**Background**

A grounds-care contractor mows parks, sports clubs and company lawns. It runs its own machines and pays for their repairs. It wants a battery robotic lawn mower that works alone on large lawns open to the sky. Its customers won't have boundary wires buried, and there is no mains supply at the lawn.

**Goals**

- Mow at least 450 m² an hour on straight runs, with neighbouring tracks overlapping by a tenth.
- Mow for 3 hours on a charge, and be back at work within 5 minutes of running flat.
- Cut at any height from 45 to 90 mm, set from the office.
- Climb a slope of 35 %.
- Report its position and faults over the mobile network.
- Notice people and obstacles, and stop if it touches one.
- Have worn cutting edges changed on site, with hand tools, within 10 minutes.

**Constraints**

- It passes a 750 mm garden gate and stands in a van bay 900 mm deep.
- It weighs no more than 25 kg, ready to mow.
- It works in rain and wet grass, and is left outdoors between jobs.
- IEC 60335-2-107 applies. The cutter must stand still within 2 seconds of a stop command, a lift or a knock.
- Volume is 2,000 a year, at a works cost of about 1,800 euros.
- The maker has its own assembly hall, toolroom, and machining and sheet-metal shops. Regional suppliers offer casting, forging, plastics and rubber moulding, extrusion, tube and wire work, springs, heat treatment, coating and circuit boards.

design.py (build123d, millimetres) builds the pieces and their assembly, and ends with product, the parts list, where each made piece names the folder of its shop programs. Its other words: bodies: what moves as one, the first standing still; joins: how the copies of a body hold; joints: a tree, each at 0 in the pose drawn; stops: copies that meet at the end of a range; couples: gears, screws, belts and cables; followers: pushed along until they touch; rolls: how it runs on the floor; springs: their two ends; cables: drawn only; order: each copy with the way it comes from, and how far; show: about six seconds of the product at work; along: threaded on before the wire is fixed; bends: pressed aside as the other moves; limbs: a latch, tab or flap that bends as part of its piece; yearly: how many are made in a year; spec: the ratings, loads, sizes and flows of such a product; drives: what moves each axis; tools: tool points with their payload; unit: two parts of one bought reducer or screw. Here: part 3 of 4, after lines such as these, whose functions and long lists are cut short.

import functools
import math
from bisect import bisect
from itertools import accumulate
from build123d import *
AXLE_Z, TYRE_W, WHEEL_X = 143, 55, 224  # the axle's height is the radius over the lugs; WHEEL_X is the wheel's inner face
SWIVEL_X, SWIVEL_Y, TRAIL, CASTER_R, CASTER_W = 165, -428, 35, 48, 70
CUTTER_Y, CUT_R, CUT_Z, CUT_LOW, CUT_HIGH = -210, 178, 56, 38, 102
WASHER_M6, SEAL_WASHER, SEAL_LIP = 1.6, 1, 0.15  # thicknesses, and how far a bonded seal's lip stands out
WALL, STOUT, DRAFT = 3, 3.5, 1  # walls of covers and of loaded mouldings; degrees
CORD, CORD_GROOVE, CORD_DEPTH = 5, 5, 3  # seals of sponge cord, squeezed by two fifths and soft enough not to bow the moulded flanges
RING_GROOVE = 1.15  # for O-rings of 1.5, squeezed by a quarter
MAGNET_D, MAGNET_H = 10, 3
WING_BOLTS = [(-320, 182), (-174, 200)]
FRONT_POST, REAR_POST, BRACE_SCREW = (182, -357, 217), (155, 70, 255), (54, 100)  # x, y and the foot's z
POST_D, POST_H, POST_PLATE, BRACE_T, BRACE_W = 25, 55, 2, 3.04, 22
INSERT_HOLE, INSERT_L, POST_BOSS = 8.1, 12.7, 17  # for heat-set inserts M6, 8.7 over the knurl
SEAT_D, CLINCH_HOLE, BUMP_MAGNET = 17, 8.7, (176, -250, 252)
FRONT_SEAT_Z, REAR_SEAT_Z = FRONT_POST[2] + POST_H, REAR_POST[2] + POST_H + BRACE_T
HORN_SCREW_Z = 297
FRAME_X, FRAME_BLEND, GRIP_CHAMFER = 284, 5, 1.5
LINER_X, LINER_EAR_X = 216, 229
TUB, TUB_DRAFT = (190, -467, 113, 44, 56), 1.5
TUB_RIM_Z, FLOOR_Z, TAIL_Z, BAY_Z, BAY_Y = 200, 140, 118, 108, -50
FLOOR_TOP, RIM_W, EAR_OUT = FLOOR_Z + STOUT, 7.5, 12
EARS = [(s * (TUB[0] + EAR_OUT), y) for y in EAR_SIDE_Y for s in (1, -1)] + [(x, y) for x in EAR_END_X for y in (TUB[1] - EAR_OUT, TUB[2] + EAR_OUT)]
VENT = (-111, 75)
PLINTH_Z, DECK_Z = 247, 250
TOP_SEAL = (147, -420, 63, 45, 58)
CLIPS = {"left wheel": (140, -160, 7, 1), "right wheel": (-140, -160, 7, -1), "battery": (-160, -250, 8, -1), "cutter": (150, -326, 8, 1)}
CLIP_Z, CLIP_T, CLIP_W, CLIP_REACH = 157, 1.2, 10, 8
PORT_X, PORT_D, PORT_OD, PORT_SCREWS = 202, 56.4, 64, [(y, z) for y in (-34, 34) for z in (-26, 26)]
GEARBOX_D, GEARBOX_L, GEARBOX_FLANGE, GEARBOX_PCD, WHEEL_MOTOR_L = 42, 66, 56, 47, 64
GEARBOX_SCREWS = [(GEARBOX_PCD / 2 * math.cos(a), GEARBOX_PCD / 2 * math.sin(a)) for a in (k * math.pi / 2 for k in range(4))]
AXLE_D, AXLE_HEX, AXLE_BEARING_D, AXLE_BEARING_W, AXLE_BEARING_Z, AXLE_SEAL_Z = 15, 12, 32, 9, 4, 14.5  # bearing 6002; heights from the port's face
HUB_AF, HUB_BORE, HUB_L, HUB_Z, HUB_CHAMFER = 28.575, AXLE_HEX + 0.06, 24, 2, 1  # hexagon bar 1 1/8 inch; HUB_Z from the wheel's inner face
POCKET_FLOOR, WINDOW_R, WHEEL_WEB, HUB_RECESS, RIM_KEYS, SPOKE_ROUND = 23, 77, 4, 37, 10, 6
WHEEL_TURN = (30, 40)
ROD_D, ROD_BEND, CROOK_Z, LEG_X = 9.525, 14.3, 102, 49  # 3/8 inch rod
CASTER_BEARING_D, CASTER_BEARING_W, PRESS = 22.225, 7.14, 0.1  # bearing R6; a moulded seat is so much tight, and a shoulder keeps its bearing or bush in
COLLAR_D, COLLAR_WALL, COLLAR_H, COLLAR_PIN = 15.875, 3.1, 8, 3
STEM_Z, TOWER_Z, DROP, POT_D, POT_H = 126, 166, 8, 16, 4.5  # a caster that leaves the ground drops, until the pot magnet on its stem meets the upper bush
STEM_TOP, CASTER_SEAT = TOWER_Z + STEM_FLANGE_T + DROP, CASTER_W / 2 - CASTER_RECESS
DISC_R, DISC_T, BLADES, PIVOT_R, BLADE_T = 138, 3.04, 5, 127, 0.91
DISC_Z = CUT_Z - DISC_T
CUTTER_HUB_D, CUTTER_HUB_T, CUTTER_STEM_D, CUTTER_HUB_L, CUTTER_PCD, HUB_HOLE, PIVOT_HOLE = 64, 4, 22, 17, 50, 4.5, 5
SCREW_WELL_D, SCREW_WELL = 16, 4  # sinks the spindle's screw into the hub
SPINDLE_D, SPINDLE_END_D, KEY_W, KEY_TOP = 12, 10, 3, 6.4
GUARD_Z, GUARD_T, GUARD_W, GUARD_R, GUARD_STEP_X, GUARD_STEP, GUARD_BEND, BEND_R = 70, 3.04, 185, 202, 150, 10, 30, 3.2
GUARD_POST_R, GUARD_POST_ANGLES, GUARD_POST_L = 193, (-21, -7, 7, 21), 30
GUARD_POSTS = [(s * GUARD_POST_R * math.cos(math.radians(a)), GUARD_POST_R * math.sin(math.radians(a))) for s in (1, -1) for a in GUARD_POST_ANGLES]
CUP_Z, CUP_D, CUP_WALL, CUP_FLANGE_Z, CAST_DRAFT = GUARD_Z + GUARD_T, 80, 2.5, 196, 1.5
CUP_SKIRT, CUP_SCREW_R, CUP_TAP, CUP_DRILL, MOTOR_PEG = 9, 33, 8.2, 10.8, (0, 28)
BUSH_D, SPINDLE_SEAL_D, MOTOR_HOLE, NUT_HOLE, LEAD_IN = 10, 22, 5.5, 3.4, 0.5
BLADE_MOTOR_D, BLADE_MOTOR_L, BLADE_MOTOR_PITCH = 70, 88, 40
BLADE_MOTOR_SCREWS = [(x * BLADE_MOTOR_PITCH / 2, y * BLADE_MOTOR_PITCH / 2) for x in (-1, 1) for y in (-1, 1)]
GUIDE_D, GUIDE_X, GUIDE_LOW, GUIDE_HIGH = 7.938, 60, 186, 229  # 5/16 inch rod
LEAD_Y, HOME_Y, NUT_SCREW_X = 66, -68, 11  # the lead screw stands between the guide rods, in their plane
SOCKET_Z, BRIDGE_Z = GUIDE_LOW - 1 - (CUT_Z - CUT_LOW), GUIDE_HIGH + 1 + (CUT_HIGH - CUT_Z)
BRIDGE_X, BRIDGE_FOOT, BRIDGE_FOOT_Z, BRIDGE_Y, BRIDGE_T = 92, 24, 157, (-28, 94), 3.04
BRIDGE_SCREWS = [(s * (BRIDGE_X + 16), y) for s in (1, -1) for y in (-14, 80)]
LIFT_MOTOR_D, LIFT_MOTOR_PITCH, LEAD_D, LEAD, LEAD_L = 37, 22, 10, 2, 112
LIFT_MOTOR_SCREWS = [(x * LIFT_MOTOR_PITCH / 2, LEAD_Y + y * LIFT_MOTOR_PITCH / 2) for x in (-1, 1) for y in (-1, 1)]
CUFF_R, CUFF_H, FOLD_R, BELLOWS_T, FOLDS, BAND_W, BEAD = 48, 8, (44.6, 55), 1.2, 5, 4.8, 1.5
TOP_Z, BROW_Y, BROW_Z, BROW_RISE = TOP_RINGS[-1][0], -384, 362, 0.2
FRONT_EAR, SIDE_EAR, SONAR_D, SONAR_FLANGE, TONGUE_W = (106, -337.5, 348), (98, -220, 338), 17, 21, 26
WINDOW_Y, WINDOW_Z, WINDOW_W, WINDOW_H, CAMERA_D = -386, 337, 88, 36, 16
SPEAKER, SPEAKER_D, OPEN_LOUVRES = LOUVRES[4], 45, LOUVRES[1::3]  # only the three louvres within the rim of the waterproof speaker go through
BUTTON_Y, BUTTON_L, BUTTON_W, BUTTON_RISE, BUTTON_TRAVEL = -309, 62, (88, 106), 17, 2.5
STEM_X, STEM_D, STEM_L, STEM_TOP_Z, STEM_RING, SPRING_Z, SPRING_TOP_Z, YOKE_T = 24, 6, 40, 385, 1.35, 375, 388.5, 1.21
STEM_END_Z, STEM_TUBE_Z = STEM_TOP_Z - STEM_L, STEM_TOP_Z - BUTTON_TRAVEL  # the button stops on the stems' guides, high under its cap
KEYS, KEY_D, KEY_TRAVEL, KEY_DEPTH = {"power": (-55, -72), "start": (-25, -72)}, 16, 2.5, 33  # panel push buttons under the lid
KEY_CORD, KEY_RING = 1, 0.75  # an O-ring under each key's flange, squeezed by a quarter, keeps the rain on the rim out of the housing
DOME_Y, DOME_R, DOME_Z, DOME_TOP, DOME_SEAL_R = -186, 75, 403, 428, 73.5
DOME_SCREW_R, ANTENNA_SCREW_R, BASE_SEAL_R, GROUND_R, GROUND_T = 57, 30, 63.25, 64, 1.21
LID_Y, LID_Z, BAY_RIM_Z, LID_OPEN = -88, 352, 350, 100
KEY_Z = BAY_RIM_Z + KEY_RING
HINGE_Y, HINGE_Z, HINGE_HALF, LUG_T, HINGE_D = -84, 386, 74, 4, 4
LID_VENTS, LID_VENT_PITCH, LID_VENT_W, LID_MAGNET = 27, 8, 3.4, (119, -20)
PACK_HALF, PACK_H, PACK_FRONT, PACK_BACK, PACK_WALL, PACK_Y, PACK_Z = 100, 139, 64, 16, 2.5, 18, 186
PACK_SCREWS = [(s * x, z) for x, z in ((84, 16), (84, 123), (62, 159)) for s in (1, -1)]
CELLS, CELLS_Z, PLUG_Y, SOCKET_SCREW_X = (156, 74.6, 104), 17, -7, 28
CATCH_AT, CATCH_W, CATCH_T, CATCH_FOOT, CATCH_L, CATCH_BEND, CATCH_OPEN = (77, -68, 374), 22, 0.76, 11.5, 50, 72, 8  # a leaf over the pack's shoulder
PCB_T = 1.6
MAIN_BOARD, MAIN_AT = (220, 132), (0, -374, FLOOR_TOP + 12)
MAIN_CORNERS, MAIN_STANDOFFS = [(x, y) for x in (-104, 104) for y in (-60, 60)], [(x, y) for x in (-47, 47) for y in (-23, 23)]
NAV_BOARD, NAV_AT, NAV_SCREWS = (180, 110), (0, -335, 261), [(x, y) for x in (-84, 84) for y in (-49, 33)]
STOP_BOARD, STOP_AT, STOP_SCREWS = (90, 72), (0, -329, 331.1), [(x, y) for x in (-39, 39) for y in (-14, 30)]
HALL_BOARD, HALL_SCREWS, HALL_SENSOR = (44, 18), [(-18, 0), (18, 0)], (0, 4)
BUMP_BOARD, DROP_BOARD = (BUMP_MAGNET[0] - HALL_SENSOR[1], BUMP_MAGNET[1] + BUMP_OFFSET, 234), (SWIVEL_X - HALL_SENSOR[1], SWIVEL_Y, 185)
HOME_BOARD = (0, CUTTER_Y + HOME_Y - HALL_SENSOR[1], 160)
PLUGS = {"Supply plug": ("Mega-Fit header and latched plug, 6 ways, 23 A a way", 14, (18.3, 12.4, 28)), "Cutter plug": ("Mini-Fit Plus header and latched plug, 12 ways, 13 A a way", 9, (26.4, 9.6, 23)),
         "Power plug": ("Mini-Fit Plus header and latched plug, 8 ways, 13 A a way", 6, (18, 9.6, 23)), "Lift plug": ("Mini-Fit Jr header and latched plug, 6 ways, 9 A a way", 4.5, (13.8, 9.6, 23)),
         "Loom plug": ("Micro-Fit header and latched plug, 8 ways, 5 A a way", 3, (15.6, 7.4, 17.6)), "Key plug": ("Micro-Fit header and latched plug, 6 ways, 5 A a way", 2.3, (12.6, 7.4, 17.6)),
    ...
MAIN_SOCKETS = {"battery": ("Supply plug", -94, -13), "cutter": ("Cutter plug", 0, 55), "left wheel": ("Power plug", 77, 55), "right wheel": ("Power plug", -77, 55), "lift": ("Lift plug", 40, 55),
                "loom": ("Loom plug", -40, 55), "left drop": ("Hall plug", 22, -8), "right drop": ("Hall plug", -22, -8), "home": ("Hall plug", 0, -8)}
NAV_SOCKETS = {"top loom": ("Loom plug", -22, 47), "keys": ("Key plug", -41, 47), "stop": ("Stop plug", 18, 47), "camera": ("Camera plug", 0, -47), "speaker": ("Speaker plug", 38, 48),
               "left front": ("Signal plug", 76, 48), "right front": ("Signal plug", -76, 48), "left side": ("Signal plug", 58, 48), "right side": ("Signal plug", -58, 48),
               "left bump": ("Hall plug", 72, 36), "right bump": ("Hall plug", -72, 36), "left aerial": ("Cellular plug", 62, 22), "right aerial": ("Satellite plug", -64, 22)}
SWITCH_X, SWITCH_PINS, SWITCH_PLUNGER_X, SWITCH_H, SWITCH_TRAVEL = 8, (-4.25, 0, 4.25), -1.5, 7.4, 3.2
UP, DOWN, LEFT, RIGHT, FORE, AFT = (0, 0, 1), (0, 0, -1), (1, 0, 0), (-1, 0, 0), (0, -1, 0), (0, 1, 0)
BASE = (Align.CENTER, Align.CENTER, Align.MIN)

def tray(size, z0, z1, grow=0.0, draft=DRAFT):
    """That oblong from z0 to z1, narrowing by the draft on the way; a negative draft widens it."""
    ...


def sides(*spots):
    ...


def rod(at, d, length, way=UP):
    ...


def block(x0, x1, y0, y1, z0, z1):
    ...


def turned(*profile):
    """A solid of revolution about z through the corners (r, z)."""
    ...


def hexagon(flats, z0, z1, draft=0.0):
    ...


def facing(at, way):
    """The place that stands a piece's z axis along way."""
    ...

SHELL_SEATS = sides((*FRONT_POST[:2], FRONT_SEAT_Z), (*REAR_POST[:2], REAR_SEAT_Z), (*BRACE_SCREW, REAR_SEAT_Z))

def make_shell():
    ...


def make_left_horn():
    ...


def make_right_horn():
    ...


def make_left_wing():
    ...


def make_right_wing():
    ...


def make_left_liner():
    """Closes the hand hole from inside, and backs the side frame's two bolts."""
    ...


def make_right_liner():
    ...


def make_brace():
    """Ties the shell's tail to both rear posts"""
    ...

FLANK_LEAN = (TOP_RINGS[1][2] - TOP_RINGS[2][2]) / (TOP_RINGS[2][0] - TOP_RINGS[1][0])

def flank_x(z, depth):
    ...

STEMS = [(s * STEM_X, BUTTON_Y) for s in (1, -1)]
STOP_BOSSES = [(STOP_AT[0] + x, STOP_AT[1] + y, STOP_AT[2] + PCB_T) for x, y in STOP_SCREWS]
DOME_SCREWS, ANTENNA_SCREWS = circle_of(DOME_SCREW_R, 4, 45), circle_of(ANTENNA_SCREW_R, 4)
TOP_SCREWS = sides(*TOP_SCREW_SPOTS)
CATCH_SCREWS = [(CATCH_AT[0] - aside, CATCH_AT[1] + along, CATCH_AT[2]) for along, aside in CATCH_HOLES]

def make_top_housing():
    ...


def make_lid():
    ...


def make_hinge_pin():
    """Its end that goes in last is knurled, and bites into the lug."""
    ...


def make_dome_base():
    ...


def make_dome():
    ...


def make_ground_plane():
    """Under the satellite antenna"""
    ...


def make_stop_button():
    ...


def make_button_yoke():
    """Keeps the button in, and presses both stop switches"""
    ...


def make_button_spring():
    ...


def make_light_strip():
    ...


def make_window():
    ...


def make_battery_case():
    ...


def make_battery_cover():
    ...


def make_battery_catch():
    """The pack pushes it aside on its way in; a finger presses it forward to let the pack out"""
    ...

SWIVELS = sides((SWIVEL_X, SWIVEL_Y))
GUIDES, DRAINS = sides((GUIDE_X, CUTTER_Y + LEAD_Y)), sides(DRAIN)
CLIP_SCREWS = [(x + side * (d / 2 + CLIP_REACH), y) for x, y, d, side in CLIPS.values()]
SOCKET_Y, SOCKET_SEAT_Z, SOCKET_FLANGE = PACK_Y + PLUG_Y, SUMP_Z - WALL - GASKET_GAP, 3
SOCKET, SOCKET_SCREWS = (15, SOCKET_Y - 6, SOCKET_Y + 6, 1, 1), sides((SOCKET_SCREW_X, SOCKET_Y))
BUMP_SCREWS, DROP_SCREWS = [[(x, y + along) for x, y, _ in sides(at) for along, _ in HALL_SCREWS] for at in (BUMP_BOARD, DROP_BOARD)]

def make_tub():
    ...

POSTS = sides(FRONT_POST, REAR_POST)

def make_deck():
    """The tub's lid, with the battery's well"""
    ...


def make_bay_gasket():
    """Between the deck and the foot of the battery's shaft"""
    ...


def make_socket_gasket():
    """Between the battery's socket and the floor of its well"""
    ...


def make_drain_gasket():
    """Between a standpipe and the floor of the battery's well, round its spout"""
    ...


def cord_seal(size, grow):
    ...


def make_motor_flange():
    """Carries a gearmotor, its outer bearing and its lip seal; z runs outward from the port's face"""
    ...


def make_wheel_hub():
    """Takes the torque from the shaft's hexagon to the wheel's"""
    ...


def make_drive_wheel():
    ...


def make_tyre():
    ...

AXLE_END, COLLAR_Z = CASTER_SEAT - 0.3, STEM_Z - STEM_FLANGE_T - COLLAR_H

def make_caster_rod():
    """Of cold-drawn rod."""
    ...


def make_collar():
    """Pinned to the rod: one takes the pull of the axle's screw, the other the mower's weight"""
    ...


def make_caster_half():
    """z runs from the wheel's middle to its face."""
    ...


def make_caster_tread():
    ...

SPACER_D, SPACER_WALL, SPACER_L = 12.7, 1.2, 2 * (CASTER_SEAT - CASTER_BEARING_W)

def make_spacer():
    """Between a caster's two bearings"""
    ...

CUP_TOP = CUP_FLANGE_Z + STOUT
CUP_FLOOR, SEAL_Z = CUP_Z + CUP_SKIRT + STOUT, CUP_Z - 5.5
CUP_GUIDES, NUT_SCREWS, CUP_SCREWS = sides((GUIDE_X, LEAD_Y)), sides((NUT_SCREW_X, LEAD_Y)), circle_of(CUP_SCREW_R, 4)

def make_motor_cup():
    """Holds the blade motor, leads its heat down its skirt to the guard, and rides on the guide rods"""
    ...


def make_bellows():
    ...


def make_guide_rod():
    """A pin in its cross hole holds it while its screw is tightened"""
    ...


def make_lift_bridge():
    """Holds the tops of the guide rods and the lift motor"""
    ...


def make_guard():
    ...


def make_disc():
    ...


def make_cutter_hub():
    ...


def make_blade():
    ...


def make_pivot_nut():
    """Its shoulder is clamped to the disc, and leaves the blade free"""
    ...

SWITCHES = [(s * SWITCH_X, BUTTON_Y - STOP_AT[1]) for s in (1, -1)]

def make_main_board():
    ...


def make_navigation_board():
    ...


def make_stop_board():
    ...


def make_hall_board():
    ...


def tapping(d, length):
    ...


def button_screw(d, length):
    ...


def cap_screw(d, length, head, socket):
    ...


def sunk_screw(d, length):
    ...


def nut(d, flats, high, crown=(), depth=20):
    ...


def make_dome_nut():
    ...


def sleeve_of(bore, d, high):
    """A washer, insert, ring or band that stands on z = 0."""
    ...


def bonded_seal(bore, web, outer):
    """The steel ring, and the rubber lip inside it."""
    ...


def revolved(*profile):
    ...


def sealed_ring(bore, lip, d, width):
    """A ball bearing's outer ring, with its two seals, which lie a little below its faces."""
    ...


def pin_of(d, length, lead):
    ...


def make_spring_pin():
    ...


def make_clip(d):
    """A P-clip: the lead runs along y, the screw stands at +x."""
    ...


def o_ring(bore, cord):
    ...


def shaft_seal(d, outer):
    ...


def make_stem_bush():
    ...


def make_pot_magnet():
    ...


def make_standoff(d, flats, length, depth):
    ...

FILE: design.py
def make_wheel_gearbox():
    with BuildPart() as gearbox:
        add(turned((0, -GEARBOX_L), (GEARBOX_D / 2, -GEARBOX_L), (GEARBOX_D / 2, -8), (GEARBOX_FLANGE / 2, -8), (GEARBOX_FLANGE / 2, 0), (16.2, 0), (16.2, AXLE_BEARING_Z - 0.1), (12, AXLE_BEARING_Z - 0.1),
                   (12, 3), (AXLE_D / 2 + 0.05, 3), (AXLE_D / 2 + 0.05, -20), (0, -20)))
        add([rod((*at, 0), 4, 8, DOWN) for at in GEARBOX_SCREWS], mode=Mode.SUBTRACT)
    return gearbox.part


def make_wheel_motor():
    back, r = -GEARBOX_L - WHEEL_MOTOR_L, GEARBOX_D / 2
    return revolved((0, back), (r - 3, back), (r - 1, back + 2), (r - 1, back + 12), (r + 0.5, back + 12), (r + 0.5, -GEARBOX_L - 5), (r - 1, -GEARBOX_L - 5), (r - 1, -GEARBOX_L), (0, -GEARBOX_L))


AXLE_SHOULDER = WHEEL_X + HUB_Z - PORT_X
AXLE_END_Z = AXLE_SHOULDER + HUB_L - 0.5


def make_wheel_shaft():
    with BuildPart() as shaft:
        add([rod((0, 0, -19.9), AXLE_D, AXLE_SHOULDER + 19.9), hexagon(AXLE_HEX, AXLE_SHOULDER, AXLE_END_Z)])
        add(turned((5.4, AXLE_END_Z), (AXLE_D / 2, AXLE_END_Z), (AXLE_D / 2, AXLE_END_Z - 2.1)), mode=Mode.SUBTRACT)
        add(rod((0, 0, AXLE_END_Z), 8, 18, DOWN), mode=Mode.SUBTRACT)
    return shaft.part


def make_blade_motor():
    r, top = BLADE_MOTOR_D / 2, BLADE_MOTOR_L
    with BuildPart() as motor:
        add(turned((SPINDLE_D / 2 + 0.05, -2), (10.95, -2), (10.95, 0), (r, 0), (r, 12), (r - 1, 12), (r - 1, top - 14), (r, top - 14), (r, top - 4), (r - 4, top), (0, top), (0, 30), (SPINDLE_D / 2 + 0.05, 30)))
        add([rod((*at, 0), 5, 12) for at in BLADE_MOTOR_SCREWS] + [rod((*MOTOR_PEG, 0), 4.2, 4)], mode=Mode.SUBTRACT)
    return motor.part


CUTTER_HUB_Z = DISC_Z - CUTTER_HUB_T
SPINDLE_SEAT_Z = CUTTER_HUB_Z + SCREW_WELL


def make_spindle():
    """The blade motor's shaft, with its key."""
    end, shoulder = SPINDLE_SEAT_Z + 0.5, CUTTER_HUB_Z + CUTTER_HUB_L
    with BuildPart() as shaft:
        add([rod((0, 0, shoulder), SPINDLE_D, CUP_FLOOR + 29.9 - shoulder), Pos(0, 0, end) * pin_of(SPINDLE_END_D - 0.03, shoulder - end + 1, 0.5), block(3, KEY_TOP - 0.2, 0.02 - KEY_W / 2, KEY_W / 2 - 0.02, end + 1, shoulder - 1)])
        add(rod((0, 0, end), 5, 14), mode=Mode.SUBTRACT)
    return shaft.part


LIFT_MOTOR_L = 68


def make_lift_motor():
    r = LIFT_MOTOR_D / 2
    with BuildPart() as motor:
        add(turned((3.05, -6), (6, -6), (6, 0), (r, 0), (r, 24), (r - 1.5, 24), (r - 1.5, 55), (r - 3, 55), (r - 3, LIFT_MOTOR_L), (0, LIFT_MOTOR_L), (0, 10), (3.05, 10)))
        add([rod((x, y - LEAD_Y, 0), 3, 6) for x, y in LIFT_MOTOR_SCREWS], mode=Mode.SUBTRACT)
    return motor.part


def make_lead_screw():
    return revolved((0, -LEAD_L), (LEAD_D / 2 - 1, -LEAD_L), (LEAD_D / 2, 1 - LEAD_L), (LEAD_D / 2, -7), (3, -7), (3, 9.9), (0, 9.9))


def make_lead_nut():
    with BuildPart() as body:
        add(turned((LEAD_D / 2, -10), (7, -10), (7, 0), (14.5, 0), (14.5, 5), (LEAD_D / 2, 5)))
        add([rod((x, 0, 0), 3, 5) for x in (NUT_SCREW_X, -NUT_SCREW_X)], mode=Mode.SUBTRACT)
    return body.part


def make_guide_bush():
    return revolved((4, -9), (4.6, -9), (5, -8.2), (5, 0), (7.5, 0), (7.5, 1), (4, 1))


def make_post_foot():
    return revolved((0, -10), (2.4, -10), (3, -9.4), (3, 0), (POST_D / 2, 0), (POST_D / 2, POST_PLATE), (0, POST_PLATE))


def make_post_rubber():
    r, top = POST_D / 2, POST_H - POST_PLATE
    return revolved((0, POST_PLATE), (r, POST_PLATE), (r - 1.5, 12), (r - 1.5, POST_H - 12), (r, top), (5, top), (5, POST_H - 13), (0, POST_H - 13))


def make_post_head():
    top = POST_H - POST_PLATE
    return revolved((0, POST_H - 13), (5, POST_H - 13), (5, top), (POST_D / 2, top), (POST_D / 2, POST_H), (3, POST_H), (3, POST_H - 12), (0, POST_H - 12))


def make_vent():
    with BuildPart() as vent:
        add([hexagon(17, 0, 4), turned((0, -11), (6, -11), (6, 4), (8.3, 4), (8.3, 6.5), (7, 7.5), (3, 7.5), (3, 5.5), (0, 5.5))])
    return vent.part


def make_sonar():
    r = SONAR_D / 2
    return revolved((0, -22), (r - 2, -22), (r - 2, -12), (r - 0.1, -10), (r - 0.1, 0), (SONAR_FLANGE / 2, 0), (SONAR_FLANGE / 2, 1.5), (r, 3), (r - 1, 3), (r - 1, 2.5), (0, 2.5))


def make_camera():
    with BuildPart() as camera:
        add([turned((0, -4), (CAMERA_D / 2, -4), (CAMERA_D / 2, -0.2), (4, -0.2), (3, -1.2), (0, -0.8)), block(-14, 14, -14, 14, -14, -4)])
    return camera.part


def make_antenna():
    with BuildPart() as antenna:
        add(turned((0, -9), (4, -9), (4, 0), (45, 0), (45, 12), (41, 19), (28, 23), (0, 24.4)))
        add([rod((*at, 0), 3, 8) for at in ANTENNA_SCREWS], mode=Mode.SUBTRACT)
    return antenna.part


def make_speaker():
    r = SPEAKER_D / 2
    return revolved((0, -1.5), (8, -2), (r - 3, -0.7), (r - 3, 0), (r, 0), (r, -1.5), (r - 4, -3.7), (8.5, -3.7), (8.5, -5.5), (0, -5.5))


def make_key_case():
    with BuildPart() as case:
        add(turned((0, 7 - KEY_DEPTH), (KEY_D / 2 - 1, 7 - KEY_DEPTH), (KEY_D / 2 - 1, -15), (KEY_D / 2, -15), (KEY_D / 2, 0), (9, 0), (9, 1.2), (8.2, 2), (6.1, 2), (6.1, -0.6 - KEY_TRAVEL), (0, -0.6 - KEY_TRAVEL)))
        add([block(x - 0.25, x + 0.25, -1.4, 1.4, -KEY_DEPTH, 7 - KEY_DEPTH) for x in (-4, 0, 4)])
    return case.part


def make_key():
    return revolved((0, -0.5), (6, -0.5), (6, 2.1), (5.8, 2.3), (0, 2.3))


def make_cells():
    with BuildPart() as cells:
        Box(*CELLS, align=BASE)
        fillet(cells.edges().filter_by(Axis.Y), 6)
    return cells.part


BLADE_CONTACTS = (-9, -3, 3, 9)


def make_battery_plug():
    with BuildPart() as plug:
        add([block(-17, 17, -7, 6.9, 0, CELLS_Z - 0.2), block(-21, 21, -7, 6.9, PACK_WALL + 0.2, 6)])
        add([block(x - 0.6, x + 0.6, -3.2, 3.2, 0, 13) for x in BLADE_CONTACTS], mode=Mode.SUBTRACT)
    return plug.part

def make_battery_socket():
    top = PACK_Z - SOCKET_SEAT_Z
    with BuildPart() as socket:
        add([block(-33, 33, -15, 15, -SOCKET_FLANGE, 0), Pos(0, -SOCKET_Y) * tray(SOCKET, -13, top, draft=0), *[block(x - 0.5, x + 0.5, -3, 3, top, top + 12) for x in BLADE_CONTACTS]])
        add([rod((x, 0, 0), 3.4, SOCKET_FLANGE, DOWN) for x, _ in SOCKET_SCREWS], mode=Mode.SUBTRACT)
    return socket.part


def make_coaxial_plug(kind):
    d, _, height = PLUGS[kind][2]
    return revolved((0, 0), (d / 2 - 1, 0), (d / 2 - 1, 5), (d / 2, 5), (d / 2, 13), (2.4, 14), (2.4, height), (0, height))


def make_plug(kind):
    """A header on a board, with the latched plug of its lead."""
    length, width, height = PLUGS[kind][2]
    with BuildPart() as plug:
        Box(length, width, 0.6 * height, align=BASE)
        Box(length - 0.8, width - 0.8, height, align=BASE)
        with Locations((0, width / 2, 0.4 * height)):
            Box(4, 0.4 * width, 0.5 * height, align=BASE)
    return plug.part


def make_switch_case():
    with BuildPart() as case:
        add([block(-6.65, 6.65, -2.7, 2.7, 0, SWITCH_H), *[block(x - 0.25, x + 0.25, -0.6, 0.6, -3.5, 0) for x in SWITCH_PINS]])
        add(rod((SWITCH_PLUNGER_X, 0, SWITCH_H), 2.1, SWITCH_TRAVEL + 3, DOWN), mode=Mode.SUBTRACT)
    return case.part


def make_switch_plunger():
    with BuildPart() as plunger:
        add(rod((SWITCH_PLUNGER_X, 0, SWITCH_H - 3), 2, SWITCH_TRAVEL + 3))
    return plunger.part


# ---- Where things stand
def stood(spots, way=UP, z=None, on=Location()):
    """A place for each spot, with the piece's z axis along way."""
    return [on * facing(at if z is None else (*at[:2], z), way) for at in spots]


def shifted(spots, origin):
    return [(origin[0] + x, origin[1] + y) for x, y in spots]


PORTS = [Rot(0, 0, turn) * facing((PORT_X, 0, AXLE_Z), LEFT) for turn in (0, 180)]
AXLES = [port * Rot(0, 0, turn) for port, turn in zip(PORTS, WHEEL_TURN)]
WHEELS = [axle * Pos(0, 0, WHEEL_X - PORT_X) for axle in AXLES]
CASTERS = [Pos(*at) * facing((0, TRAIL, CASTER_R), LEFT) for at in SWIVELS]
CASTER_BEARINGS = [caster * Pos(0, 0, z) for caster in CASTERS for z in (SPACER_L / 2, -CASTER_SEAT)]
COLLARS = [place for at, caster in zip(SWIVELS, CASTERS) for place in (caster * Pos(0, 0, CASTER_SEAT), Pos(*at, COLLAR_Z))]
CUTTER = Pos(0, CUTTER_Y)
PIVOTS = [CUTTER * Rot(0, 0, 360 * k / BLADES) for k in range(BLADES)]
PACK = Pos(0, PACK_Y, PACK_Z)
DOME = Pos(0, DOME_Y)
SONARS = stood(sides(FRONT_EAR), FORE) + [facing(at, way) for at, way in zip(sides(SIDE_EAR), (LEFT, RIGHT))]
SPEAKER_PLACE = facing((flank_x(SPEAKER[1], WALL), *SPEAKER), (1, 0, FLANK_LEAN))
HALL_BOARDS = [Pos(*HOME_BOARD), *[Pos(*at) * Rot(0, 0, -math.copysign(90, at[0])) for at in sides(BUMP_BOARD, DROP_BOARD)]]
HALL_BOARD_SCREWS = stood(shifted(HALL_SCREWS, HOME_BOARD), UP, HOME_BOARD[2] + PCB_T) + stood(BUMP_SCREWS, DOWN, BUMP_BOARD[2]) + stood(DROP_SCREWS, UP, DROP_BOARD[2] + PCB_T)
KEY_PLACES = [Pos(*at, KEY_Z) for at in KEYS.values()]
ON_MAIN, ON_NAV = Pos(*MAIN_AT) * Pos(0, 0, PCB_T), Pos(*NAV_AT) * Pos(0, 0, PCB_T)
SOCKETS = {lead: (plug, on * Pos(*at)) for on, sockets in ((ON_MAIN, MAIN_SOCKETS), (ON_NAV, NAV_SOCKETS)) for lead, (plug, *at) in sockets.items()}
PLUG_PLACES = {kind: [place for plug, place in SOCKETS.values() if plug == kind] for kind in PLUGS}
STOP_SWITCHES = [Pos(x, STOP_AT[1] + y, STOP_AT[2] + PCB_T) for x, y in SWITCHES]
WING_SPOTS = [(s, y, z) for s in (1, -1) for y, z in WING_BOLTS]
CLIP_PLACES = [Pos(x, y, CLIP_Z) * Rot(0, 0, 90 - 90 * side) for x, y, _, side in CLIPS.values()]
WHEEL_SEAT = HUB_Z + HUB_L + WHEEL_WEB

if __name__ == "__main__":
    magnet, hall_board, spacer = pin_of(MAGNET_D, MAGNET_H, 0.2), make_hall_board(), make_spacer()
    inner_r6, outer_r6 = sleeve_of(ROD_D + 0.01, 13.5, CASTER_BEARING_W), sealed_ring(18.8, 14.1, CASTER_BEARING_D, CASTER_BEARING_W)
    inner_6002, outer_6002 = sleeve_of(AXLE_D, 20.4, AXLE_BEARING_W), sleeve_of(21, AXLE_BEARING_D, AXLE_BEARING_W)
    lock_nut_m4, washer_m5, washer_m6 = nut(4, 7, 3.2, [(3.3, 3.2), (2.8, 5)]), sleeve_of(5.3, 15, 1), sleeve_of(6.4, 12, WASHER_M6)
    (ring_m5, lip_m5), (ring_m4, lip_m4), (ring_m3, lip_m3) = bonded_seal(5.7, 7.4, 10), bonded_seal(4.6, 6, 8), bonded_seal(3.6, 5, 7.5)
    flange, gearbox, wheel_motor, wheel_shaft, hub = make_motor_flange(), make_wheel_gearbox(), make_wheel_motor(), make_wheel_shaft(), make_wheel_hub()
    caster_rod, caster_half, caster_tread, collar = make_caster_rod(), make_caster_half(), make_caster_tread(), make_collar()
    blade, pivot_nut, sonar, key_case, key = make_blade(), make_pivot_nut(), make_sonar(), make_key_case(), make_key()
    assembly = Compound(children=[
        Pos() * make_tub(),  # Tub-1
        facing((*VENT, TAIL_Z), DOWN) * make_vent(),  # Vent-1
        Pos(*VENT, TAIL_Z + STOUT) * nut(12, 18, 6),  # Vent nut-1
        Pos(0, 0, TUB_RIM_Z - CORD_DEPTH / 2) * cord_seal(TUB, CORD_GROOVE / 2),  # Tub seal-1
        Pos() * make_deck(),  # Deck-1
        *[place * tapping(4.2, 16) for place in stood(EARS, UP, TUB_RIM_Z + STOUT)],  # Deck screw
        *[facing(at, DOWN) * sleeve_of(6, INSERT_HOLE, INSERT_L) for at in POSTS],  # Post insert
        # wheel drives
        *[port * flange for port in PORTS],  # Motor flange
        *[port * gearbox for port in PORTS],  # Wheel gearbox
        *[port * wheel_motor for port in PORTS],  # Wheel motor
        *[axle * wheel_shaft for axle in AXLES],  # Wheel shaft
        *[port * Pos(0, 0, AXLE_BEARING_Z) * outer_6002 for port in PORTS],  # Axle bearing outer
        *[port * Pos(0, 0, AXLE_BEARING_Z) * inner_6002 for port in PORTS],  # Axle bearing inner
        *[port * facing((0, 0, AXLE_SEAL_Z + 7), DOWN) * shaft_seal(AXLE_D, 26) for port in PORTS],  # Axle seal
        *[port * Pos(0, 0, 0.75) * o_ring(58, 2) for port in PORTS],  # Port O-ring
        *[place * ring_m4 for port in PORTS for place in stood(GEARBOX_SCREWS, UP, STOUT, port)],  # Gearbox seal ring
        *[place * lip_m4 for port in PORTS for place in stood(GEARBOX_SCREWS, UP, STOUT, port)],  # Gearbox seal lip
        *[place * button_screw(4, 10) for port in PORTS for place in stood(GEARBOX_SCREWS, UP, STOUT + SEAL_WASHER, port)],  # Gearbox screw
        *[place * tapping(4.2, 16) for port in PORTS for place in stood(PORT_SCREWS, UP, STOUT, port)],  # Flange screw
        *[wheel * Pos(0, 0, HUB_Z) * hub for wheel in WHEELS],  # Wheel hub
        *[wheel * make_drive_wheel() for wheel in WHEELS],  # Drive wheel
        *[wheel * make_tyre() for wheel in WHEELS],  # Tyre
        *[wheel * Pos(0, 0, WHEEL_SEAT) * sleeve_of(8.4, 30, 1.5) for wheel in WHEELS],  # Wheel washer
        *[wheel * Pos(0, 0, WHEEL_SEAT + 1.5) * button_screw(8, 20) for wheel in WHEELS],  # Wheel screw
        # casters
        *[Pos(*at) * caster_rod for at in SWIVELS],  # Caster rod
        *[facing((*at, z), way) * make_stem_bush() for at in SWIVELS for z, way in ((STEM_Z, DOWN), (TOWER_Z, UP))],  # Stem bush
        *[Pos(*at, STEM_TOP) * make_pot_magnet() for at in SWIVELS],  # Drop magnet
        *[Pos(*at, STEM_TOP + POT_H) * sunk_screw(3, 10) for at in SWIVELS],  # Magnet screw
        *[place * outer_r6 for place in CASTER_BEARINGS],  # Caster bearing outer
        *[place * inner_r6 for place in CASTER_BEARINGS],  # Caster bearing inner
        *[caster * Pos(0, 0, -SPACER_L / 2) * spacer for caster in CASTERS],  # Bearing spacer
        *[place * collar for place in COLLARS],  # Collar
        *[place * facing((0, 0, COLLAR_H / 2), LEFT) * make_spring_pin() for place in COLLARS],  # Collar pin
        *[caster * facing((0, 0, -CASTER_SEAT), DOWN) * washer_m5 for caster in CASTERS],  # Axle washer
        *[caster * facing((0, 0, -CASTER_SEAT - 1), DOWN) * button_screw(5, 10) for caster in CASTERS],  # Axle screw
        *[caster * Rot(turn, 0, 0) * caster_half for caster in CASTERS for turn in (0, 180)],  # Caster half
        *[caster * caster_tread for caster in CASTERS],  # Caster tread
        # lift
        CUTTER * make_motor_cup(),  # Motor cup-1
        *[place * make_guide_bush() for z, way in ((GUIDE_HIGH, UP), (GUIDE_LOW, DOWN)) for place in stood(GUIDES, way, z)],  # Guide bush
        *[Pos(*at, FLOOR_TOP) * make_guide_rod() for at in GUIDES],  # Guide rod
        CUTTER * make_lift_bridge(),  # Lift bridge-1
        *[place * button_screw(4, 10) for place in stood(GUIDES, UP, BRIDGE_Z + BRIDGE_T)],  # Guide screw
        *[place * tapping(4.2, 13) for place in stood(BRIDGE_SCREWS, UP, BRIDGE_FOOT_Z + BRIDGE_T, CUTTER)],  # Bridge screw
        CUTTER * Pos(0, LEAD_Y, BRIDGE_Z + BRIDGE_T) * make_lift_motor(),  # Lift motor-1
        CUTTER * Pos(0, LEAD_Y, BRIDGE_Z + BRIDGE_T) * make_lead_screw(),  # Lead screw-1
        CUTTER * Pos(0, LEAD_Y, CUP_TOP) * make_lead_nut(),  # Lead nut-1
        *[place * button_screw(3, 8) for place in stood(LIFT_MOTOR_SCREWS, DOWN, BRIDGE_Z, CUTTER)],  # Lift motor screw
        *[place * button_screw(3, 8) for place in stood(NUT_SCREWS, DOWN, CUP_FLANGE_Z, CUTTER)],  # Lead nut screw
        CUTTER * make_bellows(),  # Bellows-1
        *[CUTTER * Pos(0, 0, z) * sleeve_of(2 * (CUFF_R + BELLOWS_T - 0.2), 2 * (CUFF_R + BELLOWS_T + 0.8), BAND_W) for z in (FLOOR_TOP, CUP_FLANGE_Z - BAND_W)],  # Bellows band
        CUTTER * Pos(0, HOME_Y, CUP_FLANGE_Z - MAGNET_H) * magnet,  # Home magnet-1
        # cutter
        CUTTER * Pos(0, 0, CUP_FLOOR) * make_blade_motor(),  # Blade motor-1
        CUTTER * make_spindle(),  # Spindle-1
        CUTTER * Pos(0, 0, SEAL_Z) * shaft_seal(SPINDLE_D, SPINDLE_SEAL_D),  # Spindle seal-1
        *[place * ring_m5 for place in stood(BLADE_MOTOR_SCREWS, DOWN, CUP_Z + CUP_SKIRT, CUTTER)],  # Motor seal ring
        *[place * lip_m5 for place in stood(BLADE_MOTOR_SCREWS, DOWN, CUP_Z + CUP_SKIRT, CUTTER)],  # Motor seal lip
        *[place * button_screw(5, 12) for place in stood(BLADE_MOTOR_SCREWS, DOWN, CUP_Z + CUP_SKIRT - SEAL_WASHER, CUTTER)],  # Blade motor screw
        CUTTER * make_guard(),  # Guard-1
        *[place * button_screw(5, 10) for place in stood(CUP_SCREWS, DOWN, GUARD_Z, CUTTER)],  # Cup screw
        *[place * make_standoff(4, 7, GUARD_POST_L, 10) for place in stood(GUARD_POSTS, DOWN, GUARD_Z + GUARD_STEP, CUTTER)],  # Guard post
        *[place * button_screw(4, 10) for place in stood(GUARD_POSTS, UP, GUARD_Z + GUARD_STEP + GUARD_T, CUTTER)],  # Guard screw
        CUTTER * Pos(0, 0, CUTTER_HUB_Z) * make_cutter_hub(),  # Cutter hub-1
        CUTTER * Pos(0, 0, DISC_Z) * make_disc(),  # Disc-1
        *[pivot * facing((CUTTER_PCD / 2, 0, CUTTER_HUB_Z), DOWN) * sunk_screw(4, 14) for pivot in PIVOTS],  # Disc screw
        *[pivot * Pos(CUTTER_PCD / 2, 0, DISC_Z + DISC_T) * lock_nut_m4 for pivot in PIVOTS],  # Disc nut
        CUTTER * Pos(0, 0, SPINDLE_SEAT_Z - 1) * washer_m5,  # Spindle washer-1
        CUTTER * facing((0, 0, SPINDLE_SEAT_Z - 1), DOWN) * button_screw(5, 12),  # Spindle screw-1
        *[pivot * Pos(PIVOT_R, 0, CUT_Z) * blade for pivot in PIVOTS],  # Blade
        *[pivot * facing((PIVOT_R, 0, DISC_Z), DOWN) * sunk_screw(4, 8) for pivot in PIVOTS],  # Pivot screw
        *[pivot * Pos(PIVOT_R, 0, CUT_Z) * pivot_nut for pivot in PIVOTS],  # Pivot nut
        # boards
        Pos(*MAIN_AT) * make_main_board(),  # Main board-1
        *[place * make_standoff(3, 5.5, MAIN_AT[2] - FLOOR_TOP, 6) for place in stood(shifted(MAIN_STANDOFFS, MAIN_AT), UP, FLOOR_TOP)],  # Board standoff
        *[place * ring_m3 for place in stood(shifted(MAIN_STANDOFFS, MAIN_AT), DOWN, FLOOR_Z)],  # Floor seal ring
        *[place * lip_m3 for place in stood(shifted(MAIN_STANDOFFS, MAIN_AT), DOWN, FLOOR_Z)],  # Floor seal lip
        *[place * button_screw(3, 8) for place in stood(shifted(MAIN_STANDOFFS, MAIN_AT), DOWN, FLOOR_Z - SEAL_WASHER)],  # Floor screw
        *[place * button_screw(3, 6) for place in stood(shifted(MAIN_STANDOFFS, MAIN_AT), UP, MAIN_AT[2] + PCB_T)],  # Standoff screw
        *[place * tapping(2.9, 9.5) for place in stood(shifted(MAIN_CORNERS, MAIN_AT), UP, MAIN_AT[2] + PCB_T)],  # Main board screw
        Pos(*NAV_AT) * make_navigation_board(),  # Navigation board-1
        *[place * tapping(2.9, 9.5) for place in stood(shifted(NAV_SCREWS, NAV_AT), UP, NAV_AT[2] + PCB_T)],  # Navigation screw
        *[place * make_plug("Supply plug") for place in PLUG_PLACES["Supply plug"]],  # Supply plug
        *[place * make_plug("Cutter plug") for place in PLUG_PLACES["Cutter plug"]],  # Cutter plug
        *[place * make_plug("Power plug") for place in PLUG_PLACES["Power plug"]],  # Power plug
        *[place * make_plug("Lift plug") for place in PLUG_PLACES["Lift plug"]],  # Lift plug
        *[place * make_plug("Loom plug") for place in PLUG_PLACES["Loom plug"]],  # Loom plug
        *[place * make_plug("Key plug") for place in PLUG_PLACES["Key plug"]],  # Key plug
        *[place * make_plug("Stop plug") for place in PLUG_PLACES["Stop plug"]],  # Stop plug
        *[place * make_plug("Camera plug") for place in PLUG_PLACES["Camera plug"]],  # Camera plug
        *[place * make_plug("Signal plug") for place in PLUG_PLACES["Signal plug"]],  # Signal plug
        *[place * make_plug("Hall plug") for place in PLUG_PLACES["Hall plug"]],  # Hall plug
        *[place * make_plug("Speaker plug") for place in PLUG_PLACES["Speaker plug"]],  # Speaker plug
        *[place * make_coaxial_plug("Satellite plug") for place in PLUG_PLACES["Satellite plug"]],  # Satellite plug
        *[place * make_coaxial_plug("Cellular plug") for place in PLUG_PLACES["Cellular plug"]],  # Cellular plug
        *[place * hall_board for place in HALL_BOARDS],  # Hall board
        *[place * tapping(2.9, 9.5) for place in HALL_BOARD_SCREWS],  # Hall board screw
        *[place * make_clip(CLIPS["left wheel"][2]) for place in CLIP_PLACES[:2]],  # Wheel lead clip
        *[place * make_clip(CLIPS["battery"][2]) for place in CLIP_PLACES[2:]],  # Power lead clip
        *[place * tapping(4.2, 13) for place in stood(CLIP_SCREWS, UP, CLIP_Z + 2 * CLIP_T)],  # Clip screw
        Pos(0, SOCKET_Y, SOCKET_SEAT_Z) * make_battery_socket(),  # Battery socket-1
        Pos(0, 0, SOCKET_SEAT_Z) * make_socket_gasket(),  # Socket gasket-1
        *[place * tapping(2.9, 13) for place in stood(SOCKET_SCREWS, UP, SOCKET_SEAT_Z)],  # Socket screw
        *[Pos(*at, SOCKET_SEAT_Z) * make_drain_gasket() for at in DRAINS],  # Drain gasket
        # top module
        Pos(0, 0, DECK_Z - CORD_DEPTH / 2) * cord_seal(TOP_SEAL, 0),  # Top seal-1
        Pos(0, 0, PLINTH_Z) * make_bay_gasket(),  # Bay gasket-1
        Pos() * make_top_housing(),  # Top housing-1
        *[place * tapping(4.2, 16) for place in stood(TOP_SCREWS, UP, DECK_Z + STOUT)],  # Top screw
        *[place * sonar for place in SONARS],  # Ultrasonic sensor
        facing((0, WINDOW_Y, WINDOW_Z), FORE) * make_camera(),  # Camera-1
        Pos() * make_window(),  # Window-1
        SPEAKER_PLACE * make_speaker(),  # Speaker-1
        Pos() * make_light_strip(),  # Light strip-1
        Pos() * make_stop_button(),  # Stop button-1
        *[Pos(*at, SPRING_Z) * make_button_spring() for at in STEMS],  # Button spring
        Pos(0, BUTTON_Y, STEM_END_Z - YOKE_T) * make_button_yoke(),  # Button yoke-1
        *[Pos(*at, STEM_END_Z) * sleeve_of(3.2, STEM_D, STEM_L) for at in STEMS],  # Button stem
        *[Pos(*at, STEM_END_Z + STEM_RING / 2) * o_ring(STEM_D, 1.5) for at in STEMS],  # Stem O-ring
        *[facing((*at, STEM_TOP_Z), DOWN) * revolved((1.5, -6), (2, -6), (2, 0), (1.5, 0)) for at in STEMS],  # Button insert
        *[place * cap_screw(3, 45, 5.5, 2.5) for place in stood(STEMS, DOWN, STEM_END_Z - YOKE_T)],  # Yoke screw
        Pos(*STOP_AT) * make_stop_board(),  # Stop board-1
        *[place * make_switch_case() for place in STOP_SWITCHES],  # Stop switch
        *[place * make_switch_plunger() for place in STOP_SWITCHES],  # Switch plunger
        *[place * tapping(2.9, 9.5) for place in stood(STOP_BOSSES, DOWN, STOP_AT[2])],  # Stop board screw
        KEY_PLACES[0] * key_case,  # Power switch-1
        KEY_PLACES[0] * key,  # Power key-1
        KEY_PLACES[1] * key_case,  # Start switch-1
        KEY_PLACES[1] * key,  # Start key-1
        *[place * Pos(0, 0, -KEY_RING / 2) * o_ring(KEY_D, KEY_CORD) for place in KEY_PLACES],  # Switch O-ring
        *[place * Pos(0, 0, -KEY_RING - WALL - 3) * nut(KEY_D, 18, 3) for place in KEY_PLACES],  # Switch nut
        DOME * Pos(0, 0, TOP_Z + RING_GROOVE / 2) * o_ring(2 * BASE_SEAL_R - 1.5, 1.5),  # Base O-ring-1
        DOME * Pos(0, 0, TOP_Z) * make_dome_base(),  # Dome base-1
        DOME * Pos(0, 0, TOP_Z + WALL) * make_ground_plane(),  # Ground plane-1
        DOME * Pos(0, 0, TOP_Z + WALL + GROUND_T) * make_antenna(),  # Antenna-1
        *[place * button_screw(3, 12) for place in stood(ANTENNA_SCREWS, DOWN, TOP_Z - WALL, DOME)],  # Antenna screw
        DOME * Pos(0, 0, DOME_Z - RING_GROOVE / 2) * o_ring(2 * DOME_SEAL_R - 1.5, 1.5),  # Dome O-ring-1
        DOME * Pos(0, 0, DOME_Z) * make_dome(),  # Dome-1
        *[place * tapping(2.9, 16) for place in stood(DOME_SCREWS, DOWN, TOP_Z - WALL, DOME)],  # Dome screw
        Pos() * make_lid(),  # Lid-1
        facing((0, HINGE_Y, HINGE_Z), LEFT) * make_hinge_pin(),  # Hinge pin-1
        *[Pos(*at, z) * magnet for z in (BAY_RIM_Z - MAGNET_H, BAY_RIM_Z) for at in sides(LID_MAGNET)],  # Lid magnet
        # battery
        PACK * make_battery_case(),  # Battery case-1
        PACK * make_battery_cover(),  # Battery cover-1
        PACK * Pos(0, (PACK_BACK - PACK_FRONT) / 2, CELLS_Z) * make_cells(),  # Cell block-1
        PACK * Pos(0, PLUG_Y) * make_battery_plug(),  # Battery plug-1
        *[place * tapping(2.9, 13) for place in stood([(x, -WALL, z) for x, z in PACK_SCREWS], FORE, on=PACK)],  # Battery screw
        Pos() * make_battery_catch(),  # Battery catch-1
        *[place * tapping(2.9, 9.5) for place in stood(CATCH_SCREWS, UP, CATCH_AT[2] + CATCH_T)],  # Catch screw
        # shell
        *[Pos(*at) * make_post_foot() for at in POSTS],  # Post foot
        *[Pos(*at) * make_post_rubber() for at in POSTS],  # Post rubber
        *[Pos(*at) * make_post_head() for at in POSTS],  # Post head
        Pos() * make_shell(),  # Shell-1
        *[Pos(*at) * magnet for at in sides(BUMP_MAGNET)],  # Bump magnet
        Pos(0, 0, REAR_SEAT_Z - BRACE_T) * make_brace(),  # Tail brace-1
        *[place * revolved((3, -0.9), (CLINCH_HOLE / 2, -0.9), (CLINCH_HOLE / 2, 0), (5.5, 0), (5.5, 4), (3, 4)) for place in stood(sides(BRACE_SCREW), DOWN, REAR_SEAT_Z - BRACE_T)],  # Brace nut
        *[place * washer_m6 for place in stood(SHELL_SEATS[2:], UP, REAR_SEAT_Z + STOUT) + stood(SHELL_SEATS[:2], UP, HORN_SCREW_Z)],  # Shell washer
        *[place * button_screw(6, 16) for place in stood(SHELL_SEATS[2:], UP, REAR_SEAT_Z + STOUT + WASHER_M6)],  # Tail screw
        *[place * button_screw(6, 35) for place in stood(SHELL_SEATS[:2], UP, HORN_SCREW_Z + WASHER_M6)],  # Horn screw
        Pos() * make_left_horn(),  # Left horn-1
        Pos() * make_right_horn(),  # Right horn-1
        Pos() * make_left_wing(),  # Left wing-1
        Pos() * make_right_wing(),  # Right wing-1
        Pos() * make_left_liner(),  # Left liner-1
        Pos() * make_right_liner(),  # Right liner-1
        *[facing((s * x, y, z), (s * way, 0, 0)) * washer_m6 for x, way in ((LINER_EAR_X, -1), (FRAME_X, 1)) for s, y, z in WING_SPOTS],  # Wing washer
        *[facing((s * (LINER_EAR_X - WASHER_M6), y, z), (-s, 0, 0)) * cap_screw(6, 65, 10, 5) for s, y, z in WING_SPOTS],  # Wing bolt
        *[facing((s * (FRAME_X + WASHER_M6), y, z), (s, 0, 0)) * make_dome_nut() for s, y, z in WING_SPOTS],  # Wing nut
    ])


def copies(piece, *numbers):
    """The names of a piece's copies: the first so many, or those listed in a range or tuple."""
    return [f"{piece}-{k}" for n in numbers or (1,) for k in (range(1, n + 1) if isinstance(n, int) else n)]


def each(pieces, *numbers):
    return [f"{piece}-{k}" for piece in pieces.split(", ") for k in numbers or (1,)]


def put(names, way=None, travel=60, **more):
    return {"put": [names] if isinstance(names, str) else names, **({"from": list(way), "travel": travel} if way else {}), **more}


def group(name, *steps):
    return {"group": name, "steps": list(steps)}


def made(name, material, finish, **more):
    return {name: {"folder": name.lower().replace(" ", "_"), "material": material, "finish": finish, **more}}


def bought(names, what, finish="stainless steel", **more):
    return {name: {"bought": what, "finish": finish, **more} for name in names.split(", ")}


def tapped(d, pitch, spots, z0, z1, male=False):
    return [{"male": male, "d": d, "pitch": pitch, "from": [*at, z0], "to": [*at, z1]} for at in spots]


GREY, BLACK, YELLOW, MIDDLE = "#3a3e45 plastic", "#1b1c1f plastic", "#f2d019 plastic", [(0, 0)]
WHEEL_UNIT = "brushless planetary gear motor 42 mm, 24 V, 60 W, 150:1, 33 rpm, 8 N m (15 peak), Hall sensors"
BLADE_UNIT = "brushless motor 70 mm, 24 V, 200 W, 3000 rpm, 0.64 N m, Hall sensors, sealed ball bearings, keyed shaft tapped M5 left-hand"
LIFT_UNIT = "lead screw gear motor 37 mm, 24 V, 100 rpm, 0.35 N m, encoder, Tr10 x 2 with flanged nut"
SEALED_BEARING, LOCKED = "sealed ball bearing R6-2RS, 3/8 x 7/8 x 9/32 inch", " with locking patch"
POST_UNIT = "tall rubber buffer 25 x 55 M6, stud 10 mm and tapped hole"  # taller than the stock sizes: ordered in this height
SWITCH_UNIT = "sealed long-stroke microswitch for boards, 13.3 x 5.4, changeover, 0.1 A 30 V, trips at 0.8 of 3.2 mm"
SEAL_M5, SEAL_M4, SEAL_M3 = "bonded seal M5, 5.7 x 10 x 1, nitrile", "bonded seal M4, 4.6 x 8 x 1, nitrile", "bonded seal M3, 3.6 x 7.5 x 1, nitrile"
KEY_UNITS = {"Power": "panel push button 16 mm, latching, flush, IP67, 3 A", "Start": "panel push button 16 mm, momentary, flush, IP67, 3 A"}

PIECES = {
    **made("Shell", "ASA", GREY), **made("Left horn", "ASA", GREY), **made("Right horn", "ASA", GREY), **made("Left wing", "ASA", GREY), **made("Right wing", "ASA", GREY),
    **made("Left liner", "ASA", BLACK), **made("Right liner", "ASA", BLACK), **made("Tail brace", "aluminium 5052-H32", "aluminium"),
    **made("Top housing", "ASA", "#2e3137 plastic"), **made("Lid", "ASA", GREY), **made("Hinge pin", "stainless steel 303", "stainless steel"),
    **made("Dome base", "ASA", "#2e3137 plastic"), **made("Dome", "ASA", BLACK), **made("Ground plane", "aluminium 5052-H32", "aluminium"),
    **made("Stop button", "PC", "#e8323c plastic"), **made("Button yoke", "aluminium 5052-H32", "aluminium"), **made("Button spring", "stainless steel 304", "stainless steel"),
    **made("Light strip", "PC", "#bfeed6 plastic"), **made("Window", "PC", "clear"),
    **made("Battery case", "PC-ABS V0", "#33383a plastic"), **made("Battery cover", "PC-ABS V0", "#33383a plastic"),
    **made("Battery catch", "stainless spring steel 301", "stainless steel", flexible=True),
    **made("Bay gasket", "foam", "black rubber"), **made("Socket gasket", "foam", "black rubber"), **made("Drain gasket", "foam", "black rubber"),  # closed-cell EPDM

    **made("Tub", "PP-GF30", BLACK), **made("Deck", "PP-GF30", BLACK), **made("Motor flange", "PA6-GF30", BLACK), **made("Wheel hub", "stainless steel 303", "stainless steel"),
    **made("Drive wheel", "PP-GF30", YELLOW), **made("Tyre", "rubber NR", "black rubber"),
    **made("Caster rod", "stainless steel 304", "stainless steel"), **made("Collar", "stainless steel 304", "stainless steel"),
    **made("Caster half", "PP-GF30", YELLOW), **made("Caster tread", "TPE", "#2a2b2e plastic"), **made("Bearing spacer", "stainless steel 304", "stainless steel"),
    **made("Motor cup", "aluminium A380", "black paint"), **made("Guide rod", "stainless steel 303", "stainless steel"), **made("Lift bridge", "aluminium 5052-H32", "aluminium"),
    **made("Bellows", "rubber EPDM", "black rubber"), **made("Guard", "aluminium 5052-H32", "aluminium"), **made("Disc", "aluminium 6061-T6", "aluminium"),
    **made("Cutter hub", "aluminium 6061-T6", "black anodised aluminium"),
    **made("Blade", "stainless steel 420", "brass"),
    **made("Pivot nut", "stainless steel 304", "stainless steel"),
    **made("Main board", "FR4", "green"), **made("Navigation board", "FR4", "green"), **made("Stop board", "FR4", "green"), **made("Hall board", "FR4", "green"),
    **bought("Deck screw, Flange screw, Top screw", "TAPPING 4.2x16"), **bought("Bridge screw, Clip screw", "TAPPING 4.2x13"), **bought("Battery screw, Socket screw", "TAPPING 2.9x13"), **bought("Dome screw", "TAPPING 2.9x16"),
    **bought("Main board screw, Navigation screw, Hall board screw, Stop board screw, Catch screw", "TAPPING 2.9x9.5"),
    **bought("Button stem", "round spacer M3 x 40, bore 3.2, outside 6, nylon", "white plastic", material="PA6"), **bought("Yoke screw", "ISO4762 M3x45" + LOCKED), **bought("Button insert", "INSERT M3x6", "brass"),
    **bought("Standoff screw", "ISO7380 M3x6" + LOCKED), **bought("Lift motor screw, Lead nut screw, Floor screw", "ISO7380 M3x8" + LOCKED), **bought("Antenna screw", "ISO7380 M3x12" + LOCKED),
    **bought("Gearbox screw, Guide screw, Guard screw", "ISO7380 M4x10" + LOCKED), **bought("Cup screw, Axle screw", "ISO7380 M5x10" + LOCKED), **bought("Blade motor screw", "ISO7380 M5x12" + LOCKED),
    **bought("Magnet screw", "ISO10642 M3x10" + LOCKED), **bought("Pivot screw", "ISO10642 M4x8" + LOCKED), **bought("Disc screw", "ISO10642 M4x14", "blackened steel"),
    **bought("Spindle screw", "button head screw M5 x 12, left-hand thread," + LOCKED, "blackened steel", material="stainless steel", threads=tapped(5, 0.8, MIDDLE, 0, -12, True)),
    **bought("Tail screw", "ISO7380 M6x16" + LOCKED), **bought("Horn screw", "ISO7380 M6x35" + LOCKED), **bought("Wheel screw", "ISO7380 M8x20" + LOCKED),
    **bought("Wing bolt", "ISO4762 M6x65" + LOCKED), **bought("Wing nut", "DIN1587 M6"), **bought("Disc nut", "ISO10511 M4"), **bought("Vent nut", "ISO4035 M12x1.5"),
    **bought("Brace nut", "CLINCH M6"), **bought("Shell washer, Wing washer", "ISO7089 M6"),
    **bought("Post insert", "heat-set insert M6 x 12.7, 8.7 over the knurl, for a hole of 8.1", "brass", material="brass", threads=tapped(6, 1, MIDDLE, 0, INSERT_L)),
    **bought("Collar pin", "slotted spring pin ISO 8752 3 x 16, heavy duty, 6.32 kN", material="stainless spring steel", grams=0.53, flexible=True),
    **bought("Wheel washer", "large or penny washer M8, 30 x 1.5, stainless steel", material="stainless steel"), **bought("Spindle washer, Axle washer", "large or penny washer ISO7093 M5, 15 x 1, stainless steel", material="stainless steel"),
    **bought("Motor seal ring", SEAL_M5, material="stainless steel"), **bought("Motor seal lip", SEAL_M5, "black rubber", material="rubber NBR"),
    **bought("Gearbox seal ring", SEAL_M4, material="stainless steel"), **bought("Gearbox seal lip", SEAL_M4, "black rubber", material="rubber NBR"),
    **bought("Floor seal ring", SEAL_M3, material="stainless steel"), **bought("Floor seal lip", SEAL_M3, "black rubber", material="rubber NBR"),
    **bought("Wheel lead clip", "nylon P-clip 7 mm, 10 wide, M4, black", BLACK, material="PA6", grams=0.7), **bought("Power lead clip", "nylon P-clip 8 mm, 10 wide, M4, black", BLACK, material="PA6", grams=0.75),
    **bought("Axle bearing outer, Axle bearing inner", "BEARING 6002", "steel"),
    **bought("Caster bearing outer", SEALED_BEARING, "steel", material="bearing steel", grams=7), **bought("Caster bearing inner", SEALED_BEARING, "steel", material="bearing steel", grams=4),
    **bought("Stem bush", "flanged plain bush 3/8 x 1/2 x 1/2 inch, clearance bore 9.8, acetal", "dark grey plastic", material="acetal (POM)", grams=1.2),
    **bought("Drop magnet", "neodymium pot magnet 16 x 4.5, countersunk for M3", "nickel", material="neodymium and steel", grams=6),
    **bought("Port O-ring", "ORING 58x2", "black rubber"), **bought("Dome O-ring", "ORING 145.5x1.5", "black rubber"), **bought("Base O-ring", "ORING 125x1.5", "black rubber"),
    **bought("Stem O-ring", "ORING 6x1.5", "black rubber"), **bought("Switch O-ring", "ORING 16x1", "black rubber"), **bought("Home magnet, Lid magnet, Bump magnet", "MAGNET 10x3", "nickel"),
    **bought("Tub seal, Top seal", "spliced sponge cord 5 mm, closed-cell EPDM, soft", "black rubber", material="EPDM foam"),
    **bought("Axle seal", "rotary shaft seal 15 x 26 x 7, type A, nbr", "black rubber", material="rubber", grams=5.5),
    **bought("Spindle seal", "rotary shaft seal 12 x 22 x 7, type A, nbr", "black rubber", material="rubber", grams=4.5),
    **bought("Vent", "breather vent M12 x 1.5 with PTFE membrane", material="stainless steel", grams=14, threads=tapped(12, 1.5, MIDDLE, 0, -11, True)),
    **bought("Guide bush", "flanged plain bush 8 x 10 x 10, flange 15, plastic", "dark grey plastic", material="filled pa6 with solid lubricant", grams=0.55),
    **bought("Bellows band", "cable tie 4.8 x 370", BLACK, material="PA6", flexible=True),
    **bought("Guard post", "hexagon standoff M4 x 30, female-female, 7 across flats, brass", "nickel", material="brass", grams=9.18,
             threads=tapped(4, 0.7, MIDDLE, 0, 10) + tapped(4, 0.7, MIDDLE, GUARD_POST_L, GUARD_POST_L - 10)),
    **bought("Board standoff", "hexagon standoff M3 x 12, female-female, 5.5 across flats, brass", "brass", material="brass", grams=2.11,
             threads=tapped(3, 0.5, MIDDLE, 0, 6) + tapped(3, 0.5, MIDDLE, 12, 6)),
    **bought("Wheel gearbox", WHEEL_UNIT, "steel", material="steel", grams=620, threads=tapped(4, 0.7, GEARBOX_SCREWS, 0, -8)),
    **bought("Wheel motor", WHEEL_UNIT, "zinc steel", material="steel", grams=480),
    **bought("Wheel shaft", WHEEL_UNIT, material="stainless steel", grams=80, threads=tapped(8, 1.25, MIDDLE, AXLE_END_Z, AXLE_END_Z - 18)),
    **bought("Blade motor", BLADE_UNIT, "aluminium", material="aluminium and steel", grams=1450, threads=tapped(5, 0.8, BLADE_MOTOR_SCREWS, 0, 12)),
    **bought("Spindle", BLADE_UNIT, material="stainless steel", grams=45, threads=tapped(5, 0.8, MIDDLE, SPINDLE_SEAT_Z + 0.5, SPINDLE_SEAT_Z + 14.5)),
    **bought("Lift motor", LIFT_UNIT, "zinc steel", material="steel", grams=180, threads=tapped(3, 0.5, shifted(LIFT_MOTOR_SCREWS, (0, -LEAD_Y)), 0, 6)),
    **bought("Lead screw", LIFT_UNIT, material="stainless steel 304", grams=58, threads=tapped(LEAD_D, LEAD, MIDDLE, -7, -LEAD_L, True)),
    **bought("Lead nut", LIFT_UNIT, "brass", material="brass", grams=30, threads=tapped(LEAD_D, LEAD, MIDDLE, 5, -10) + tapped(3, 0.5, sides((NUT_SCREW_X, 0)), 0, 5)),
    **bought("Post foot", POST_UNIT, "zinc steel", material="zinc steel", threads=tapped(6, 1, MIDDLE, 0, -10, True)),
    **bought("Post rubber", POST_UNIT, "black rubber", material="rubber, 55 shore a", flexible=True),
    **bought("Post head", POST_UNIT, "zinc steel", material="zinc steel", threads=tapped(6, 1, MIDDLE, POST_H, POST_H - 12)),
    **bought("Ultrasonic sensor", "ultrasonic distance sensor 40 kHz, 5 V, IP67, in rubber sleeve 17", BLACK, material="rubber and aluminium", grams=12),
    **bought("Camera", "USB camera module 28 x 28, 5 V 1 W, lens 16", BLACK, material="plastic and glass", grams=14),
    **bought("Antenna", "multi-band GNSS and LTE antenna 90 x 24.4, 3.3 V", "white plastic", material="ASA and ceramic", grams=150, threads=tapped(3, 0.5, ANTENNA_SCREWS, 0, 8)),
    **bought("Speaker", "waterproof voice loudspeaker 45 mm, IP67, 8 ohm, 1 W", BLACK, material="ABS, PET and steel", grams=12),
    **{name: piece for kind, unit in KEY_UNITS.items() for name, piece in (bought(f"{kind} switch", unit, material="stainless steel 304", grams=13.7, threads=tapped(KEY_D, 1, MIDDLE, 0, -15, True))
                                                                           | bought(f"{kind} key", unit, material="stainless steel 304", grams=2.3)).items()},
    **bought("Switch nut", "thin panel nut M16 x 1, 18 across flats", "nickel", material="nickel brass", grams=2.4, threads=tapped(KEY_D, 1, MIDDLE, 0, 3)),
    **bought("Stop switch", SWITCH_UNIT, BLACK, material="pbt", grams=0.5), **bought("Switch plunger", SWITCH_UNIT, "red plastic", material="pbt", grams=0.01),
    **bought("Cell block", "lithium-ion cell block 7S4P 21700, 25.2 V, 20 Ah, with fuse 40 A, protection board and thermistor", "blue plastic", material="lithium-ion cells", grams=2200),
    **{kind: {"bought": what, "finish": "white plastic" if "ways" in what else "brass", "material": "PA66 and brass", "grams": grams} for kind, (what, grams, _) in PLUGS.items()},
    **bought("Battery plug", "battery blade receptacle, 4 poles, 40 A", BLACK, material="pbt and brass", grams=14),
    **bought("Battery socket", "battery blade header, 4 poles, 40 A, flanged", BLACK, material="pbt and brass", grams=20),
}

HANDS = (("left", 1, LEFT, RIGHT), ("right", 2, RIGHT, LEFT))  # name, copy, outward, inward
BLADE_NUMBERS = range(1, BLADES + 1)
